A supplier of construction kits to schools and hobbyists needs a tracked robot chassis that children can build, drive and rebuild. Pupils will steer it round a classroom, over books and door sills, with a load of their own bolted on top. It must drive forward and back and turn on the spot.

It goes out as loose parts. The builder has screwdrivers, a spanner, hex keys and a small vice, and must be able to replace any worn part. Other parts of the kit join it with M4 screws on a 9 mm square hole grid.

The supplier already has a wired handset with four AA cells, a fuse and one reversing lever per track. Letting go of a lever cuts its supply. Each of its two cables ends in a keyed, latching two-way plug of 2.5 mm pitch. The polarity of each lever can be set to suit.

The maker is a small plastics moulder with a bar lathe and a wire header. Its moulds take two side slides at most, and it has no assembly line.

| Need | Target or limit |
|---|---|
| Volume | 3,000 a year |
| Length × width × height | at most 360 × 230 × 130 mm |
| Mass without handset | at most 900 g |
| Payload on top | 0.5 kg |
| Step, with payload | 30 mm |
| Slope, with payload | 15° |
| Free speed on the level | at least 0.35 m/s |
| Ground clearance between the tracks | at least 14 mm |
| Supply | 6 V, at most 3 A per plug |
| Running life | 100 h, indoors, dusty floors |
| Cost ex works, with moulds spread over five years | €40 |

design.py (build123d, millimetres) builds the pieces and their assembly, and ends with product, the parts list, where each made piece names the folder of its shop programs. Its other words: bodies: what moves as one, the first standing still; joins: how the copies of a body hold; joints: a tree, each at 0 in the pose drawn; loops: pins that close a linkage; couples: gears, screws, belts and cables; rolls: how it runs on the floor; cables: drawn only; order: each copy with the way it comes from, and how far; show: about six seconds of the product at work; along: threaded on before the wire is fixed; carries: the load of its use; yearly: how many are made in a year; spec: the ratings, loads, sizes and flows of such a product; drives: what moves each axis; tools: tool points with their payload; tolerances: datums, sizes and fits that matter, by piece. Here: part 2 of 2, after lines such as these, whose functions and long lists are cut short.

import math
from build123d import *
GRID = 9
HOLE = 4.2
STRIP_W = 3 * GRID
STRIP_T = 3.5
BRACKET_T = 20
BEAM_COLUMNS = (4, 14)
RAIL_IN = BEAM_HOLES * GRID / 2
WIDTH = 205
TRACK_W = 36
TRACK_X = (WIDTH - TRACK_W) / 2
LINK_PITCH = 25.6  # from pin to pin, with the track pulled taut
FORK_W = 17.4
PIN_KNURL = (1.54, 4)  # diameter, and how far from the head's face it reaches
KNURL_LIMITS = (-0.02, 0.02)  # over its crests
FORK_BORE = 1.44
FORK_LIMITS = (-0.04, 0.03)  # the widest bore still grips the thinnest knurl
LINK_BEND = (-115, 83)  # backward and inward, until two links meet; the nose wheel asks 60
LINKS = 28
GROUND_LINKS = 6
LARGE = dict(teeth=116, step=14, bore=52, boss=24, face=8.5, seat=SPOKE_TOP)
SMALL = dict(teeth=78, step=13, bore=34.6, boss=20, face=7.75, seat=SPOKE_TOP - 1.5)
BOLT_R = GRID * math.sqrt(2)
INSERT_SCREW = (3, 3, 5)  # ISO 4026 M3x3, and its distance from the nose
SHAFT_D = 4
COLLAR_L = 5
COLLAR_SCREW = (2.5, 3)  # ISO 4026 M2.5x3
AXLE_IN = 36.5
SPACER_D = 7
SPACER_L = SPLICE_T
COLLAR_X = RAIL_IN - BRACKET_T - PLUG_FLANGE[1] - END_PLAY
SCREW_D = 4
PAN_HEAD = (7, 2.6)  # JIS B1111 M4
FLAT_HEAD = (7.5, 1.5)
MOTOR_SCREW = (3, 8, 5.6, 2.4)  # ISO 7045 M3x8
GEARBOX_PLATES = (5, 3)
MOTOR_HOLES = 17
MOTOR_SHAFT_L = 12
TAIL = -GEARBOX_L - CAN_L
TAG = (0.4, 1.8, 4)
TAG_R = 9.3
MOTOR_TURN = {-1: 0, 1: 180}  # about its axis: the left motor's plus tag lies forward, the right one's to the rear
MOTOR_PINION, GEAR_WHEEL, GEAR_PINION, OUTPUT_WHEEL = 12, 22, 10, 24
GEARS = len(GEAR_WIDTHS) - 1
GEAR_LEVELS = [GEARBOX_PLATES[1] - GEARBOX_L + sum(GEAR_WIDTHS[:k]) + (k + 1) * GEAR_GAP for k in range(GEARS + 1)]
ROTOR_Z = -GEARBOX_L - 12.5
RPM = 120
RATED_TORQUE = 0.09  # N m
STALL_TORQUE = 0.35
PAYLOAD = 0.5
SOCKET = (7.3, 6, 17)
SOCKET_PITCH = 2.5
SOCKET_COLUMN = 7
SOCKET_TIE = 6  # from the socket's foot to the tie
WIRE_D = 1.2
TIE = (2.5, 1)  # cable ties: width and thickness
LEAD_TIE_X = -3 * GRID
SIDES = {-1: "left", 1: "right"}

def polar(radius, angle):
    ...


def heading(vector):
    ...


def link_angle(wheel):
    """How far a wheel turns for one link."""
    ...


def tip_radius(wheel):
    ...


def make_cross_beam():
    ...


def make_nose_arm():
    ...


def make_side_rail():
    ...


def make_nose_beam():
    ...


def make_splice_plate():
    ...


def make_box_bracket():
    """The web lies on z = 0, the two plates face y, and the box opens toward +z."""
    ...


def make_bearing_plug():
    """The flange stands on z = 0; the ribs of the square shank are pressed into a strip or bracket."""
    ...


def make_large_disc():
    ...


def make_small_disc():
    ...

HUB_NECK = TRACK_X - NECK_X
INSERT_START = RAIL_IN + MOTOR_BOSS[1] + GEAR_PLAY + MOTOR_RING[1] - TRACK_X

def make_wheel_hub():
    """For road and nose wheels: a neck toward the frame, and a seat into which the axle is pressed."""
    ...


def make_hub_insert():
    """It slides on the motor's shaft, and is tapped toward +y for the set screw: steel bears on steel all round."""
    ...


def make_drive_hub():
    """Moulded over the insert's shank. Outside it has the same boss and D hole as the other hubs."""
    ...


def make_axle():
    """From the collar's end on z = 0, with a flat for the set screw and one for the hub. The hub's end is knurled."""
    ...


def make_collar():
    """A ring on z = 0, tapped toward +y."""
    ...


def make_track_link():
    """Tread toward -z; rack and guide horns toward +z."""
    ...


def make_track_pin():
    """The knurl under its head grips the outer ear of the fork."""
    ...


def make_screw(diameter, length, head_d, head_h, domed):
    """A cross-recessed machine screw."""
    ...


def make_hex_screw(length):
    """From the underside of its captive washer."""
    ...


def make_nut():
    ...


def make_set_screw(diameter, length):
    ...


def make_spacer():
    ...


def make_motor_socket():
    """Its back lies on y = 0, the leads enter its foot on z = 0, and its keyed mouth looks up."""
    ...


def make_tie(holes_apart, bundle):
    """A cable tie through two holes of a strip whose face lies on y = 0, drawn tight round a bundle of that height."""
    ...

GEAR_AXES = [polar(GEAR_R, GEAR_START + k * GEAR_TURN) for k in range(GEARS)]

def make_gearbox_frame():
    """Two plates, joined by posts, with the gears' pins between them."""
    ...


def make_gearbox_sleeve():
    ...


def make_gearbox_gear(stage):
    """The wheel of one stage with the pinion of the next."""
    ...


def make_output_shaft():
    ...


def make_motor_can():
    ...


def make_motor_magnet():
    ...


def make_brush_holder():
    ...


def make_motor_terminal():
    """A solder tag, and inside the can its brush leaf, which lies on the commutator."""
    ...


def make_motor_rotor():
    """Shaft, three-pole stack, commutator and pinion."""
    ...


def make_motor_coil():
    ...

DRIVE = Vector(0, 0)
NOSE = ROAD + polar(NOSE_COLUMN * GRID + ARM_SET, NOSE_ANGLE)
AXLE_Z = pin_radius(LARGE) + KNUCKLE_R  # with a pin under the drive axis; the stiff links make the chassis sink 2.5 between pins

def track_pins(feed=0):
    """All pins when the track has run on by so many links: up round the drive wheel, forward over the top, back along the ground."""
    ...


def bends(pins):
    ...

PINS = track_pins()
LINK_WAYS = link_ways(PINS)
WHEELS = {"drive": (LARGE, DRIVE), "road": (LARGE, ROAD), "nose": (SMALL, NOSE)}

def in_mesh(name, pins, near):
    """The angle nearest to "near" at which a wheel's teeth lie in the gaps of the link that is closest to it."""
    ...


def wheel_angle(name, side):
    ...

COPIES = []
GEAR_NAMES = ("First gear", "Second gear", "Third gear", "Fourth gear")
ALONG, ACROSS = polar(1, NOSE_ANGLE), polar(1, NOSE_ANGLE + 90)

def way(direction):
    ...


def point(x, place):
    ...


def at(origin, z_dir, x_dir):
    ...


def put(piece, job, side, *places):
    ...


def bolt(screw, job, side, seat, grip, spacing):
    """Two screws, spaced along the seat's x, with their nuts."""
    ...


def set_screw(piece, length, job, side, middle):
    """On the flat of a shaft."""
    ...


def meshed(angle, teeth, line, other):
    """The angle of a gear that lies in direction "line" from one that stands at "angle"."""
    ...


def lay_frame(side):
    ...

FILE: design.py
def lay_wheel(name, side):
    wheel, centre = WHEELS[name]
    job, middle = name + " wheel", at(point(side * TRACK_X, centre), (side, 0, 0), way(polar(1, wheel_angle(name, side))))
    put("Drive hub" if name == "drive" else "Wheel hub", job, side, middle)
    put("Large disc" if wheel is LARGE else "Small disc", job, side, middle, middle * Rot(180, 0, 0))
    bolt("Flat screw M4x16" if wheel is LARGE else "Pan screw M4x12", job, side, middle * Pos(0, 0, wheel["seat"]), 2 * wheel["seat"], 2 * BOLT_R)
    if name == "drive":
        put("Hub insert", job, side, middle * Pos(0, 0, INSERT_START))
        set_screw("Set screw M3x3", INSERT_SCREW[1], job, side, middle * Pos(0, 0, INSERT_START + INSERT_SCREW[2]))
    else:
        put("Axle", job, side, middle * Pos(0, 0, AXLE_IN - TRACK_X))
        put("Collar", job, side, middle * Pos(0, 0, COLLAR_X - COLLAR_L - TRACK_X))
        set_screw("Set screw M2.5x3", COLLAR_SCREW[1], job, side, middle * Pos(0, 0, COLLAR_X - COLLAR_L / 2 - TRACK_X))
    if name == "nose":
        put("Spacer", job, side, middle * Pos(0, 0, -HUB_NECK - SPACER_L))


def motor_face(side):
    return at(point(side * RAIL_IN, DRIVE), (side, 0, 0), way(polar(1, MOTOR_TURN[side])))


def lay_motor(side):
    face = motor_face(side)
    for piece in ("Gearbox frame", "Gearbox sleeve", "Motor can", "Motor magnet", "Brush holder"):
        put(piece, "motor", side, face)
    put("Motor terminal", "motor", side, face, face * Rot(0, 0, 180))
    put("Motor screw", "motor screw", side, *[face * Pos(k * MOTOR_HOLES / 2, 0, STRIP_T) for k in (-1, 1)])
    angle, teeth, centre = side * (wheel_angle("drive", side) - MOTOR_TURN[side]), OUTPUT_WHEEL, Vector(0, 0)
    put("Output shaft", "shaft", side, face * Rot(0, 0, angle))
    for k in reversed(range(GEARS)):
        angle = meshed(angle, teeth, heading(GEAR_AXES[k] - centre), GEAR_PINION)
        teeth, centre = GEAR_WHEEL, GEAR_AXES[k]
        put(GEAR_NAMES[k], "gear", side, face * Location((centre.X, centre.Y, GEAR_LEVELS[k]), (0, 0, angle)))
    rotor = face * Rot(0, 0, meshed(angle, teeth, heading(-centre), MOTOR_PINION))
    put("Motor rotor", "rotor", side, rotor)
    put("Motor coil", "rotor", side, *[rotor * Rot(0, 0, 120 * k) for k in range(3)])


def lay_track(side):
    for k, (pin, direction) in enumerate(zip(PINS, LINK_WAYS)):
        put("Track link", f"link {k + 1}", side, at(point(side * TRACK_X, pin), (0, direction.Y, -direction.X), (-1, 0, 0)))
        put("Track pin", f"link {k + 1}", side, at(point(side * (TRACK_X - TRACK_W / 2), pin), (side, 0, 0), way(direction)))


SOCKET_SEAT = at((-RAIL_IN, SOCKET_COLUMN * GRID, AXLE_Z + GRID), (0, 0, 1), (0, -1, 0))
SOCKETS = {side: SOCKET_SEAT * Pos(-side * SOCKET[0] / 2, 0, -SOCKET_TIE) for side in SIDES}
LEAD_SEAT = at((LEAD_TIE_X, (BEAM_COLUMNS[0] - 1) * GRID, AXLE_Z - BRACKET_T / 2), (0, -1, 0), (1, 0, 0))


def lay_middle():
    for job, level in (("lower", -1), ("upper", 1)):
        put("Cross beam", job, 0, *[Pos(0, column * GRID, AXLE_Z + level * (BRACKET_T + STRIP_T) / 2) for column in BEAM_COLUMNS])
    put("Nose beam", "nose beam", 0, at(point(0, NOSE + ALONG * (1.5 * GRID + STRIP_T / 2)), way(ALONG), (1, 0, 0)))
    put("Motor socket", "leads", 0, *SOCKETS.values())
    put("Socket tie", "leads", 0, SOCKET_SEAT)
    put("Lead tie", "leads", 0, LEAD_SEAT)


for side in SIDES:
    lay_frame(side)
    lay_motor(side)
    for name in WHEELS:
        lay_wheel(name, side)
    lay_track(side)
lay_middle()


def copies(piece, shape):
    return [place * shape for name, _, _, place in COPIES if name == piece]


def named(piece=None, job=None, side=None):
    """The names of the copies of that piece, job and side; None stands for any."""
    count, names = {}, []
    for p, j, s, _ in COPIES:
        count[p] = count.get(p, 0) + 1
        if piece in (None, p) and job in (None, j) and side in (None, s):
            names.append(f"{p}-{count[p]}")
    return names


def one(piece, job=None, side=None):
    return named(piece, job, side)[0]


if __name__ == "__main__":
    assembly = Compound(children=[
        *copies("Side rail", make_side_rail()),  # Side rail
        *copies("Cross beam", make_cross_beam()),  # Cross beam
        *copies("Nose beam", make_nose_beam()),  # Nose beam
        *copies("Nose arm", make_nose_arm()),  # Nose arm
        *copies("Splice plate", make_splice_plate()),  # Splice plate
        *copies("Box bracket", make_box_bracket()),  # Box bracket
        *copies("Bearing plug", make_bearing_plug()),  # Bearing plug
        *copies("Large disc", make_large_disc()),  # Large disc
        *copies("Small disc", make_small_disc()),  # Small disc
        *copies("Wheel hub", make_wheel_hub()),  # Wheel hub
        *copies("Drive hub", make_drive_hub()),  # Drive hub
        *copies("Hub insert", make_hub_insert()),  # Hub insert
        *copies("Axle", make_axle()),  # Axle
        *copies("Collar", make_collar()),  # Collar
        *copies("Track link", make_track_link()),  # Track link
        *copies("Track pin", make_track_pin()),  # Track pin
        *copies("Gearbox frame", make_gearbox_frame()),  # Gearbox frame
        *copies("Gearbox sleeve", make_gearbox_sleeve()),  # Gearbox sleeve
        *copies("First gear", make_gearbox_gear(0)),  # First gear
        *copies("Second gear", make_gearbox_gear(1)),  # Second gear
        *copies("Third gear", make_gearbox_gear(2)),  # Third gear
        *copies("Fourth gear", make_gearbox_gear(3)),  # Fourth gear
        *copies("Output shaft", make_output_shaft()),  # Output shaft
        *copies("Motor can", make_motor_can()),  # Motor can
        *copies("Motor magnet", make_motor_magnet()),  # Motor magnet
        *copies("Brush holder", make_brush_holder()),  # Brush holder
        *copies("Motor terminal", make_motor_terminal()),  # Motor terminal
        *copies("Motor rotor", make_motor_rotor()),  # Motor rotor
        *copies("Motor coil", make_motor_coil()),  # Motor coil
        *copies("Motor screw", make_screw(*MOTOR_SCREW, True)),  # Motor screw
        *copies("Pan screw M4x10", make_screw(SCREW_D, 10, *PAN_HEAD, True)),  # Pan screw M4x10
        *copies("Pan screw M4x12", make_screw(SCREW_D, 12, *PAN_HEAD, True)),  # Pan screw M4x12
        *copies("Pan screw M4x30", make_screw(SCREW_D, 30, *PAN_HEAD, True)),  # Pan screw M4x30
        *copies("Flat screw M4x16", make_screw(SCREW_D, 16, *FLAT_HEAD, False)),  # Flat screw M4x16
        *copies("Flat screw M4x32", make_screw(SCREW_D, 32, *FLAT_HEAD, False)),  # Flat screw M4x32
        *copies("Hexagon screw M4x12", make_hex_screw(12)),  # Hexagon screw M4x12
        *copies("Nut", make_nut()),  # Nut
        *copies("Set screw M2.5x3", make_set_screw(*COLLAR_SCREW)),  # Set screw M2.5x3
        *copies("Set screw M3x3", make_set_screw(*INSERT_SCREW[:2])),  # Set screw M3x3
        *copies("Spacer", make_spacer()),  # Spacer
        *copies("Motor socket", make_motor_socket()),  # Motor socket
        *copies("Socket tie", make_tie(2 * GRID, SOCKET[1])),  # Socket tie
        *copies("Lead tie", make_tie(GRID, WIRE_D)),  # Lead tie
    ])


BLUE = "#2f74d8 plastic"
GEARMOTOR = f"DC gear motor 25GA-370, 6 V, {RPM} rpm, 47:1, {STALL_TORQUE} N m and 2.2 A at stall, {SHAFT_D} x {MOTOR_SHAFT_L} D shaft, suppression varistor, 24 AWG leads"


def made(folder, material, finish):
    return {"folder": folder, "material": material, "finish": finish}


def motor_part(material, finish, grams):
    return {"bought": GEARMOTOR, "material": material, "finish": finish, "grams": grams}


def screw(kind, length, d=SCREW_D, pitch=0.7):
    """The tracks shake the frame and liquid thread lock cracks ABS, so each screw is bought with a nylon patch. M4 takes 0.25 N m over the patch's drag."""
    thread = {"male": True, "d": d, "pitch": pitch, "from": [0, 0, 0], "to": [0, 0, -length]}
    return {"bought": f"{kind} M{d}x{length} with nylon locking patch", "material": "steel", "finish": "zinc steel", "threads": [thread]}


def cable_tie(length):
    return {"bought": f"cable tie {TIE[0]} x {length}", "material": "PA6", "finish": "black plastic", "flexible": True}


PIECES = {
    "Side rail": made("side_rail", "ABS", BLUE),
    "Cross beam": made("cross_beam", "ABS", BLUE),
    "Nose beam": made("nose_beam", "ABS", BLUE),
    "Nose arm": made("nose_arm", "ABS", BLUE),
    "Splice plate": made("splice_plate", "ABS", BLUE),
    "Box bracket": made("box_bracket", "ABS", BLUE),
    "Bearing plug": made("bearing_plug", "acetal (POM)", BLUE),
    "Large disc": made("large_disc", "acetal (POM)", BLUE),
    "Small disc": made("small_disc", "acetal (POM)", BLUE),
    "Wheel hub": made("wheel_hub", "acetal (POM)", BLUE),
    "Drive hub": made("drive_hub", "acetal (POM)", BLUE),
    "Hub insert": made("hub_insert", "free-cutting steel 11SMnPb30", "blackened steel"),
    "Axle": made("axle", "stainless steel 303", "stainless steel"),
    "Collar": made("collar", "brass C360", "nickel"),
    "Track link": made("track_link", "PP", "#232326 plastic"),
    "Track pin": made("track_pin", "stainless steel 304", "stainless steel"),
    "Gearbox frame": motor_part("zinc", "zinc steel", 23) | {"threads": [{"male": False, "d": 3, "pitch": 0.5, "from": [k * MOTOR_HOLES / 2, 0, 0], "to": [k * MOTOR_HOLES / 2, 0, -GEARBOX_PLATES[0]]} for k in (-1, 1)]},
    "Gearbox sleeve": motor_part("steel", "zinc steel", 4),
    **{name: motor_part("steel", "steel", 1) for name in GEAR_NAMES},
    "Output shaft": motor_part("steel", "steel", 3),
    "Motor can": motor_part("steel", "zinc steel", 20),
    "Motor magnet": motor_part("ferrite", "dark grey", 12),
    "Brush holder": motor_part("PA6", "dark grey plastic", 1),
    "Motor terminal": motor_part("brass", "brass", 0.1),
    "Motor rotor": motor_part("steel", "steel", 12),
    "Motor coil": motor_part("copper", "copper", 2),
    "Motor screw": screw("cross recess pan head screw ISO 7045", MOTOR_SCREW[1], MOTOR_SCREW[0], 0.5),
    **{f"Pan screw M4x{length}": screw("cross recess pan head screw JIS B1111", length) for length in (10, 12, 30)},
    **{f"Flat screw M4x{length}": screw("cross recess wafer head screw", length) for length in (16, 32)},
    "Hexagon screw M4x12": screw("hexagon screw and washer assembly ISO 10644", 12),
    "Set screw M2.5x3": screw("socket set screw ISO 4026", COLLAR_SCREW[1], COLLAR_SCREW[0], 0.45),
    "Set screw M3x3": screw("socket set screw ISO 4026", INSERT_SCREW[1], INSERT_SCREW[0], 0.5),
    "Nut": {"bought": "ISO4032 M4"},
    "Spacer": {"bought": f"nylon spacer {SPACER_D} x {HOLE} x {SPACER_L}", "material": "PA6", "finish": "black plastic"},
    "Motor socket": {"bought": "keyed and latching 2-way wire socket JST SM, 2.5 pitch, 3 A", "material": "PA6", "finish": "black plastic"},
    "Socket tie": cable_tie(100),
    "Lead tie": cable_tie(60),
}

BODIES, JOINTS, LOOPS, COUPLES, JOINS, DRIVES = {"frame": []}, [], [], [], [], []
ROLLING = [-1, 0, 0]  # a wheel that turns this way drives forward
SHOW_STEPS = 12
SLACK_HINGES = (5, 7, 8)


def hinge(name, centre, members, on="frame", **more):
    BODIES[name] = members
    JOINTS.append({"name": name, "type": "hinge", "on": on, "moves": name, "at": list(centre), "axis": ROLLING, **more})


def join_wheels(side, hand):
    for name, (_, centre) in WHEELS.items():
        job = name + " wheel"
        shaft = one("Output shaft", "shaft", side) if name == "drive" else one("Axle", job, side)
        hinge(f"{hand} {job}", point(side * TRACK_X, centre), named(None, job, side) + ([shaft] if name == "drive" else []))
        if name == "drive":
            JOINS.append([one("Drive hub", job, side), one("Hub insert", job, side), "overmould"])
        else:
            JOINS.append([shaft, one("Wheel hub", job, side), "press"])
            JOINS.append([one("Bearing plug", name + " inner", side), one("Box bracket", name, side), "press"])
            JOINS.append([one("Bearing plug", name + " outer", side), one("Splice plate" if name == "road" else "Nose arm", None, side), "press"])


def join_motor(side, hand):
    """From the wheel back to the rotor: 24:10, three times 22:10, and 22:12 make 46.85 to 1."""
    driver, driving, teeth = f"{hand} drive wheel", one("Output shaft", "shaft", side), OUTPUT_WHEEL
    DRIVES.append({"joint": driver, "by": [one("Gearbox frame", "motor", side), driving], "rated": RATED_TORQUE, "peak": STALL_TORQUE, "speed": RPM * 6})
    for k in reversed(range(GEARS)):
        name, gear = f"{hand} gear {k + 1}", one(GEAR_NAMES[k], "gear", side)
        hinge(name, (motor_face(side) * Pos(GEAR_AXES[k].X, GEAR_AXES[k].Y, GEAR_LEVELS[k + 1])).position, [gear])
        COUPLES.append({"follows": name, "drive": driver, "ratio": -teeth / GEAR_PINION, "between": [gear, driving]})
        driver, driving, teeth = name, gear, GEAR_WHEEL
    hinge(f"{hand} rotor", (motor_face(side) * Pos(0, 0, ROTOR_Z)).position, named(None, "rotor", side))
    COUPLES.append({"follows": f"{hand} rotor", "drive": driver, "ratio": -teeth / MOTOR_PINION, "between": [one("Motor rotor", "rotor", side), driving]})


def join_track(side, hand):
    """A closed chain of links, each with its pin pressed into its fork. The drive wheel's teeth feed it by 212 a turn."""
    track, first = f"{hand} track", LINKS - GROUND_LINKS
    BODIES[track] = named(None, f"link {first + 1}", side)
    place = list(point(side * TRACK_X, PINS[first]))
    JOINTS.append({"name": track, "type": "slide", "on": "frame", "moves": track, "at": place, "axis": [0, -1, 0], "range": [0, (GROUND_LINKS - 1) * LINK_PITCH]})
    COUPLES.append({"follows": track, "drive": f"{hand} drive wheel", "ratio": LINK_PITCH / link_angle(LARGE), "between": [one("Track link", "link 1", side), one("Large disc", "drive wheel", side)]})
    before, drawn = track, bends(PINS)
    for k in [(first + n) % LINKS for n in range(1, LINKS)]:
        name = f"{hand} link {k + 1}"
        hinge(name, point(side * TRACK_X, PINS[k]), named(None, f"link {k + 1}", side), before, range=[round(limit - drawn[k]) for limit in LINK_BEND], limp=True)
        before = name
    LOOPS.append({"between": [before, track], "at": place, "axis": ROLLING})
    JOINS.extend([pin, link, "press"] for pin, link in zip(named("Track pin", None, side), named("Track link", None, side)))


def join_nuts(side):
    """Two in the pockets of each cross bracket and nose bracket."""
    for job, brackets in (("cross", named("Box bracket", "cross", side)), ("nose beam", named("Box bracket", "nose", side))):
        JOINS.extend([nut, brackets[k // 2], "press"] for k, nut in enumerate(named("Nut", job, side)))


JOINS.extend([one("Socket tie"), held, "tie"] for held in (one("Side rail", None, -1), *named("Motor socket")))
JOINS.append([one("Lead tie"), one("Cross beam", "lower"), "tie"])
for side, hand in SIDES.items():
    join_nuts(side)
    join_wheels(side, hand)
    join_motor(side, hand)
    join_track(side, hand)


def step(names, direction, travel=40):
    return {"put": names, "from": [round(v, 4) for v in direction], "travel": travel}


def screwed(piece, job, side, direction):
    """Screws from that direction, then their nuts from the other."""
    return [step(named(piece, job, side), direction), step(named("Nut", job, side), -direction, 10)]


def motor_parts(side):
    return [name for job in ("motor", "shaft", "gear", "rotor") for name in named(None, job, side)]


def side_steps(side):
    out = Vector(side, 0, 0)
    return [
        {"put": named("Side rail", None, side)},
        step(named("Splice plate", None, side), out),
        step(named("Bearing plug", "road outer", side), out),
        step(named("Box bracket", "road", side), -out),
        *screwed("Pan screw M4x30", "road", side, out),
        step(named("Bearing plug", "road inner", side), -out),
        step(named("Nose arm", None, side), -out),
        step(named("Hexagon screw M4x12", "splice", side), out),
        *screwed("Pan screw M4x10", "splice", side, out),
        step(named("Box bracket", "cross", side), -out),
        step(named("Nut", "cross", side), -out),
        step(named("Pan screw M4x10", "cross", side), out),
        step(motor_parts(side), -out),
        step(named("Motor screw", None, side), out),
    ]


def nose_steps():
    """The beam is screwed to its brackets on the bench, while their mouths are open to back the nuts."""
    steps = [{"put": named("Nose beam")}, step(named("Box bracket", "nose"), -way(ALONG)), step(named("Nut", "nose beam"), -way(ALONG)), step(named("Pan screw M4x10", "nose beam"), way(ALONG))]
    steps = [{"group": "nose", "steps": steps}, step(["@nose"], way(ALONG))]
    for side in SIDES:
        out = Vector(side, 0, 0)
        steps += [step(named("Bearing plug", "nose outer", side), out), *screwed("Pan screw M4x30", "nose", side, out), step(named("Bearing plug", "nose inner", side), -out, 15)]
    return steps


def wheel_steps(name, side):
    job, out = name + " wheel", Vector(side, 0, 0)
    disc, bolts = ("Small disc", "Pan screw M4x12") if name == "nose" else ("Large disc", "Flat screw M4x16")
    outer, inner = named(disc, job, side)
    if name == "drive":
        steps = [{"put": named("Hub insert", job, side)}, step(named("Drive hub", job, side), out)]
    else:
        steps = [{"put": named("Wheel hub", job, side)}]
    steps += [step([outer], out), step([inner], -out), *screwed(bolts, job, side, out)]
    steps += [step(named(piece, job, side), -out, 60) for piece in ("Axle", "Spacer") if named(piece, job, side)]
    group = f"{SIDES[side]} {job}"
    steps = [{"group": group, "steps": steps}, step(["@" + group], out, 70)]
    if name != "drive":
        steps.append(step(named("Collar", job, side), -out, 15))
    return steps + [step(named("Set screw M3x3" if name == "drive" else "Set screw M2.5x3", job, side), way(polar(1, wheel_angle(name, side) + 90 * side)), 15)]


def track_steps(side):
    """The chain is pinned in a jig, which backs each fork; it is then laid round the wheels with the arms slid back, and one pin closes it."""
    links, pins, out = named("Track link", None, side), named("Track pin", None, side), Vector(side, 0, 0)
    steps = [{"put": links[:1]}]
    for link, pin, direction in list(zip(links, pins, LINK_WAYS))[1:]:
        steps += [step([link], (0, -direction.Y, direction.X), 20), step([pin], out)]
    group = f"{SIDES[side]} chain"
    return [{"group": group, "steps": steps}, {"put": ["@" + group], "in_place": "wound"}, step(pins[:1], out)]


def lead(k):
    """One of the four leads: from its tag, in front of the left motor, under the tie on the lower rear beam, and up into its socket."""
    side, pole = ((-1, 1), (-1, -1), (1, -1), (1, 1))[k]
    lane = (k - 1.5) * WIRE_D
    tag = (side * (RAIL_IN + TAIL - TAG[2] + 1.1), pole * TAG_R, AXLE_Z)
    tied = LEAD_SEAT.position + (lane, 0, WIRE_D / 2)
    foot = (SOCKETS[side] * Pos((0.5 - k % 2) * SOCKET_PITCH, SOCKET[1] / 2, 0)).position
    points = [(tag, (-side * 0.5, 1, 0) if k else (0, 1, 0))]
    if pole < 0:
        points.append(((lane - 2, 6, AXLE_Z), (0, 1, 0)))
    points += [((-16, 17 + lane, tied.Z + 3), (-1, 0, -0.4)), (tied, (0, 1, 0)), (tied + (0, 2.5 * GRID, 0), (0, 1, 0)), ((-45, foot.Y, tied.Z), (-1, 0, 0)), (foot, (0, 0, 1))]
    return {"d": WIRE_D, "finish": "black rubber" if k % 2 else "red rubber", "through": [["frame", list(place), list(direction)] for place, direction in points]}


def running(feed):
    """The joints when both tracks have run on by so many links, and turned their nose wheels."""
    pins = track_pins(feed)
    move = {"roll": math.radians(feed * link_angle(LARGE)) * tip_radius(LARGE)}
    for side, hand in SIDES.items():
        nose = wheel_angle("nose", side)
        move[f"{hand} nose wheel"] = nose - in_mesh("nose", pins, nose - feed * link_angle(SMALL))
        move |= {f"{hand} link {k + 1}": now - drawn for k, (now, drawn) in enumerate(zip(bends(pins), bends(PINS))) if k not in (LINKS - GROUND_LINKS, *SLACK_HINGES)}
    return {joint: round(value, 3) for joint, value in move.items()}


def there_and_back(links, seconds):
    poses = [running(k / SHOW_STEPS) for k in range(links * SHOW_STEPS + 1)]
    return [{"move": move, "seconds": seconds / (2 * links * SHOW_STEPS), "steady": True} for move in poses[1:] + poses[-2::-1]]


Z = Vector(0, 0, 1)
ORDER = [
    *[{"group": hand + " side", "steps": side_steps(side)} for side, hand in SIDES.items()],
    {"put": [one("Cross beam", "lower")]},
    *[step([f"@{hand} side"], (side, 0, 0), 60) for side, hand in SIDES.items()],
    step(named("Cross beam", "lower")[1:], -Z),
    step(named("Cross beam", "upper"), Z),
    *screwed("Flat screw M4x32", "beam", None, Z),
    *nose_steps(),
    *[step([socket], Vector(1, 0, 0)) for socket in named("Motor socket")],
    *[{"put": named(tie), "in_place": "tied"} for tie in ("Socket tie", "Lead tie")],
    *[s for side in SIDES for name in WHEELS for s in wheel_steps(name, side)],
    *[s for side in SIDES for s in track_steps(side)],
]

product = {
    "name": "Tracked robot tank chassis",
    "yearly": 3000,
    "pieces": PIECES,
    "bodies": BODIES,
    "joins": JOINS,
    "joints": JOINTS,
    "loops": LOOPS,
    "couples": COUPLES,
    "drives": DRIVES,
    "rolls": {"along": [0, 1, 0], "wheels": [[f"{hand} {n} wheel", one("Large disc", n + " wheel", side)] for side, hand in SIDES.items() for n in ("drive", "road")]},
    "tools": [{"on": named("Cross beam", "upper")[1], "at": [0, BEAM_COLUMNS[1] * GRID, AXLE_Z + STRIP_W / 2], "payload_kg": PAYLOAD}],
    "carries": [{"on": named("Cross beam", "upper"), "newtons": 10 * PAYLOAD}],
    # Supply: one rail of 6 V from four AA cells, 1.2 A running and 4.4 A at most with both motors stalled. Cells and fuse are in
    # the wired handset, a controller in a case of its own that is left out; its two plugs latch into the motors' sockets (3 A each).
    # Each motor has a centre-off reversing lever there; letting go cuts its drive. The leads are 24 AWG, for 3.5 A.
    # Left motor: rear socket, red lead 1 and black lead 2. Right motor: front socket, red lead 3 and black lead 4.
    # The sockets are pinned alike: red joins the motor's plus tag to the rear way.
    # The motors face apart, so the right one's lever is wired the other way round.
    # There is no brake, encoder, sensor or fan. The kit's builder fits leads, sockets and ties
    "cables": [lead(k) for k in range(4)],
    # Last, the nose beam is pulled forward with 10 N, which tensions both tracks against the frame's spring, and the arms' four screws are tightened
    "order": ORDER,
    "show": there_and_back(GROUND_LINKS - 1, 6),
    "tolerances": {
        "Track link": {"features": [{"at": [side * (TRACK_W + FORK_W) / 4, 0, FORK_BORE / 2], "size": list(FORK_LIMITS)} for side in SIDES]},
        "Track pin": {"features": [{"at": [PIN_KNURL[0] / 2, 0, TRACK_W - PIN_KNURL[1] / 2], "size": list(KNURL_LIMITS)}]},
    },
    "spec": {
        "size": [WIDTH, 320, 116],
        "grams": 700,
        "volts": 6,
        "watts": 7,
        "loads": [{"joint": f"{hand} drive wheel", "newton_metres": STALL_TORQUE} for hand in SIDES.values()],
    },
}
